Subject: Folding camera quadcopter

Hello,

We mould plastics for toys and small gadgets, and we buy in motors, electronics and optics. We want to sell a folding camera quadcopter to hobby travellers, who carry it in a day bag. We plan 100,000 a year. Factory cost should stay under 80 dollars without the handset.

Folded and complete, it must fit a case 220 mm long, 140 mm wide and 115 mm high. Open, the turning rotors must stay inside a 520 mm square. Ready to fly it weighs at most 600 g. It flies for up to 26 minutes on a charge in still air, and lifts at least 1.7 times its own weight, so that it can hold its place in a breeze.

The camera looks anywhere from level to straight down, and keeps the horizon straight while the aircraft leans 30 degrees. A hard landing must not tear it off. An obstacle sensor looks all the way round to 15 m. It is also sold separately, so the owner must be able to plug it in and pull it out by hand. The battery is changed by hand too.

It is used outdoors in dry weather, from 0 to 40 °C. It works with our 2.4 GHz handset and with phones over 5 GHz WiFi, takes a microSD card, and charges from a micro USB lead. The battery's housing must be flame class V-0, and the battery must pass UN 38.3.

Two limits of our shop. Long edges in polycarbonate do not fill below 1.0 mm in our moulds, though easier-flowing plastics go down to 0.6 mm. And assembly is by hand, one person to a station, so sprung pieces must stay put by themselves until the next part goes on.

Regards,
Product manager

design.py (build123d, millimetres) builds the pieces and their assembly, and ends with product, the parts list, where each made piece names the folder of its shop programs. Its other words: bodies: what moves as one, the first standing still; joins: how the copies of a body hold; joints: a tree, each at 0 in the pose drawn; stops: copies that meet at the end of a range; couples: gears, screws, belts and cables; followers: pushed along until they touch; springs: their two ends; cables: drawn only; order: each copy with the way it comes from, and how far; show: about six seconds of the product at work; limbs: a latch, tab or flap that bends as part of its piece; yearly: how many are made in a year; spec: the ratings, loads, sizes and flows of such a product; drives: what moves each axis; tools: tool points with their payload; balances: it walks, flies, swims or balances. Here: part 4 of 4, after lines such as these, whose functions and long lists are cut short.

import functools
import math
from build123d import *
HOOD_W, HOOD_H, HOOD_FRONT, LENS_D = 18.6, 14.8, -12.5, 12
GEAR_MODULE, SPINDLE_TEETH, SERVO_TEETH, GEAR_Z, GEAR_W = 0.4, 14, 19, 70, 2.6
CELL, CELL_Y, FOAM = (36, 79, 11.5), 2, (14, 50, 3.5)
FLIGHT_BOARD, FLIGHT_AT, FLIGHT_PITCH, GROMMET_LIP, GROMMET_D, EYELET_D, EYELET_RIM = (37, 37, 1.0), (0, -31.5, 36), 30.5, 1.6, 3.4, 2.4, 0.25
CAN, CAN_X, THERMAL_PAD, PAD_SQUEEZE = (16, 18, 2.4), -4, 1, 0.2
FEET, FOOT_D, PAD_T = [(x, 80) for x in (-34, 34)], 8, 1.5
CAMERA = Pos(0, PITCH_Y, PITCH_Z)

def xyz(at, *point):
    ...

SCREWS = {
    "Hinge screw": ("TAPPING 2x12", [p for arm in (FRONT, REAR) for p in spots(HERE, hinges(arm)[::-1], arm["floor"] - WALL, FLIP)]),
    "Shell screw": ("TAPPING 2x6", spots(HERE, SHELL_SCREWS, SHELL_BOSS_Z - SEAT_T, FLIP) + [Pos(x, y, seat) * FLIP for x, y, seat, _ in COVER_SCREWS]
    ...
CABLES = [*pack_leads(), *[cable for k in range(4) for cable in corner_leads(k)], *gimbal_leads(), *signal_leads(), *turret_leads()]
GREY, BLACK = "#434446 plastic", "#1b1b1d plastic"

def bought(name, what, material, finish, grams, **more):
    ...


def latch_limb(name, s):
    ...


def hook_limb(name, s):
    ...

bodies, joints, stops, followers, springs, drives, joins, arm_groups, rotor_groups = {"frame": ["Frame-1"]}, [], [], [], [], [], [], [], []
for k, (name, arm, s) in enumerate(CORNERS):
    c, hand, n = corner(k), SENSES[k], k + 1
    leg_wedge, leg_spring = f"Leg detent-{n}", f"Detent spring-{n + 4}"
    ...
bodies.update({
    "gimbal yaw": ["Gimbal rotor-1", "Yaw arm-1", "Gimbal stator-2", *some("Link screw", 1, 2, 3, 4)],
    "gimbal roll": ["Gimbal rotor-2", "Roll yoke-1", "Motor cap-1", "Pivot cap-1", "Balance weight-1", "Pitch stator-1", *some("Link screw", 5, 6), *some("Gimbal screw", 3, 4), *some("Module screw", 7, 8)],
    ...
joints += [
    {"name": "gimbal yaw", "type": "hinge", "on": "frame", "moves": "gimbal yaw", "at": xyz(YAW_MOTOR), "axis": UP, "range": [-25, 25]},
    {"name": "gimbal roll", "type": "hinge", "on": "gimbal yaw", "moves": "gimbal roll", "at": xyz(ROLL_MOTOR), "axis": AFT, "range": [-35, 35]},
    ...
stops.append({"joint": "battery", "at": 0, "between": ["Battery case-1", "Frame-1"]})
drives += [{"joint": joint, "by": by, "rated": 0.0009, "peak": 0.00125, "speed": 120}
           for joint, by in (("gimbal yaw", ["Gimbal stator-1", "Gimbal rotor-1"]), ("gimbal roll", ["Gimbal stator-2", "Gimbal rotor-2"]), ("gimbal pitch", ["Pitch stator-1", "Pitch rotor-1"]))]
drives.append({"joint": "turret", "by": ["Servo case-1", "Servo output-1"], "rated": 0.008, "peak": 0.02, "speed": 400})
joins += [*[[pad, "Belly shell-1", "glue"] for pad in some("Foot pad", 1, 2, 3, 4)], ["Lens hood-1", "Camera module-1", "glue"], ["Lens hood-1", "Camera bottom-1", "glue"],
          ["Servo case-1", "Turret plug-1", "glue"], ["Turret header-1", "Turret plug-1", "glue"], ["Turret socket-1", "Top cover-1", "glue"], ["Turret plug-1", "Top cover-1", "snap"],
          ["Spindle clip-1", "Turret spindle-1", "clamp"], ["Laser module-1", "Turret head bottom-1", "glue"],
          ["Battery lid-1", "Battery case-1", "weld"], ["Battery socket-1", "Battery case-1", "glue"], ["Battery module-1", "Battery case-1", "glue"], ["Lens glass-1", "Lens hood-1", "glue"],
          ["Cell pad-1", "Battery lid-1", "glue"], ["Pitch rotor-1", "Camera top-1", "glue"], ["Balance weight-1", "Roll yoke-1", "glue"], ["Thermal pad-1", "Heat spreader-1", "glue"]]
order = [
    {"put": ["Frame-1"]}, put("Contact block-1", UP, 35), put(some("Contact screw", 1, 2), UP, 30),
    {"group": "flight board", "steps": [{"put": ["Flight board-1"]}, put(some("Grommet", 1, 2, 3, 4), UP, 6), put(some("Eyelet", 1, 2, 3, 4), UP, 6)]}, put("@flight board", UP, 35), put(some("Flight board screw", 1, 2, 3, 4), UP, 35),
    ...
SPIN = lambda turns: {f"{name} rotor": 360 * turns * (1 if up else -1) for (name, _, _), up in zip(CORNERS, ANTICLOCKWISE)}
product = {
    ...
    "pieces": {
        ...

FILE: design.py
        **bought("Cell", "lithium polymer pouch cell 113679, 3.8 V 3.4 Ah, tabs soldered to the module of a keyed, protected pack", "aluminium", "aluminium", 63),
        **bought("Battery module", "2S lithium protection and balancing module 25 A with fuse, thermistor, power switch, gauge and micro USB charger", "FR4", "#1d5c34 plastic", 4),
        **bought("Battery socket", "blade battery socket, 2 poles, 25 A", "PA6", BLACK, 1.2), **bought("Contact block", "blade battery plug, 2 poles, 25 A", "PA6", BLACK, 1.5),
        **bought("Turret header", "pin header connector, 4 poles, 2 mm pitch", "PA6", BLACK, 0.2), **bought("Turret socket", "socket connector, 4 poles, 2 mm pitch", "PA6", BLACK, 0.4),
        **bought("Eyelet", f"eyelet {EYELET_D} x 4.2 for an isolating grommet", "brass C260", "brass", 0.08), **bought("Cell pad", "self-adhesive foam tape {} x {} x {}".format(*FOAM), "foam", "black rubber", 0.2),
        **bought("Thermal pad", f"self-adhesive thermal pad {CAN[0]} x {CAN[1]} x {THERMAL_PAD}, 3 W/mK", "silicone", "grey rubber", 0.8), "Foot pad": {"bought": f"FOOT {FOOT_D}x{PAD_T}"},
        **{name: {"bought": size, "finish": "blackened steel"} for name, (size, _) in SCREWS.items()}},
    "bodies": bodies, "joints": joints, "stops": stops, "followers": followers, "springs": springs, "drives": drives, "joins": joins, "order": order, "cables": CABLES,
    "couples": [{"follows": "turret servo", "drive": "turret", "ratio": -SPINDLE_TEETH / SERVO_TEETH, "between": ["Servo gear-1", "Turret spindle-1"]}],
    "limbs": [limb for name, s in (("left", 1), ("right", -1)) for limb in (latch_limb(name, s), hook_limb(name, s))],
    "tools": [{"on": "Camera module-1", "at": xyz(CAMERA, 0, HOOD_FRONT + 0.5, 0), "payload_kg": 0}],
    "show": [{"move": {**SPIN(1), "turret": 90, "gimbal pitch": 30}, "seconds": 1.2},
             {"move": {**SPIN(4), "turret": -150, "gimbal pitch": 90, "gimbal yaw": 20}, "seconds": 1.6, "steady": True},
             {"move": {**SPIN(7), "turret": 150, "gimbal pitch": 10, "gimbal yaw": -20, "gimbal roll": 20}, "seconds": 1.6, "steady": True},
             {"move": {**SPIN(10), "turret": 0, "gimbal pitch": 0, "gimbal yaw": 0, "gimbal roll": 0}, "seconds": 1.6, "steady": True}],
    "spec": {"grams": 527, "volts": 7.6, "watts": 58, "run_hours": 0.38},
}
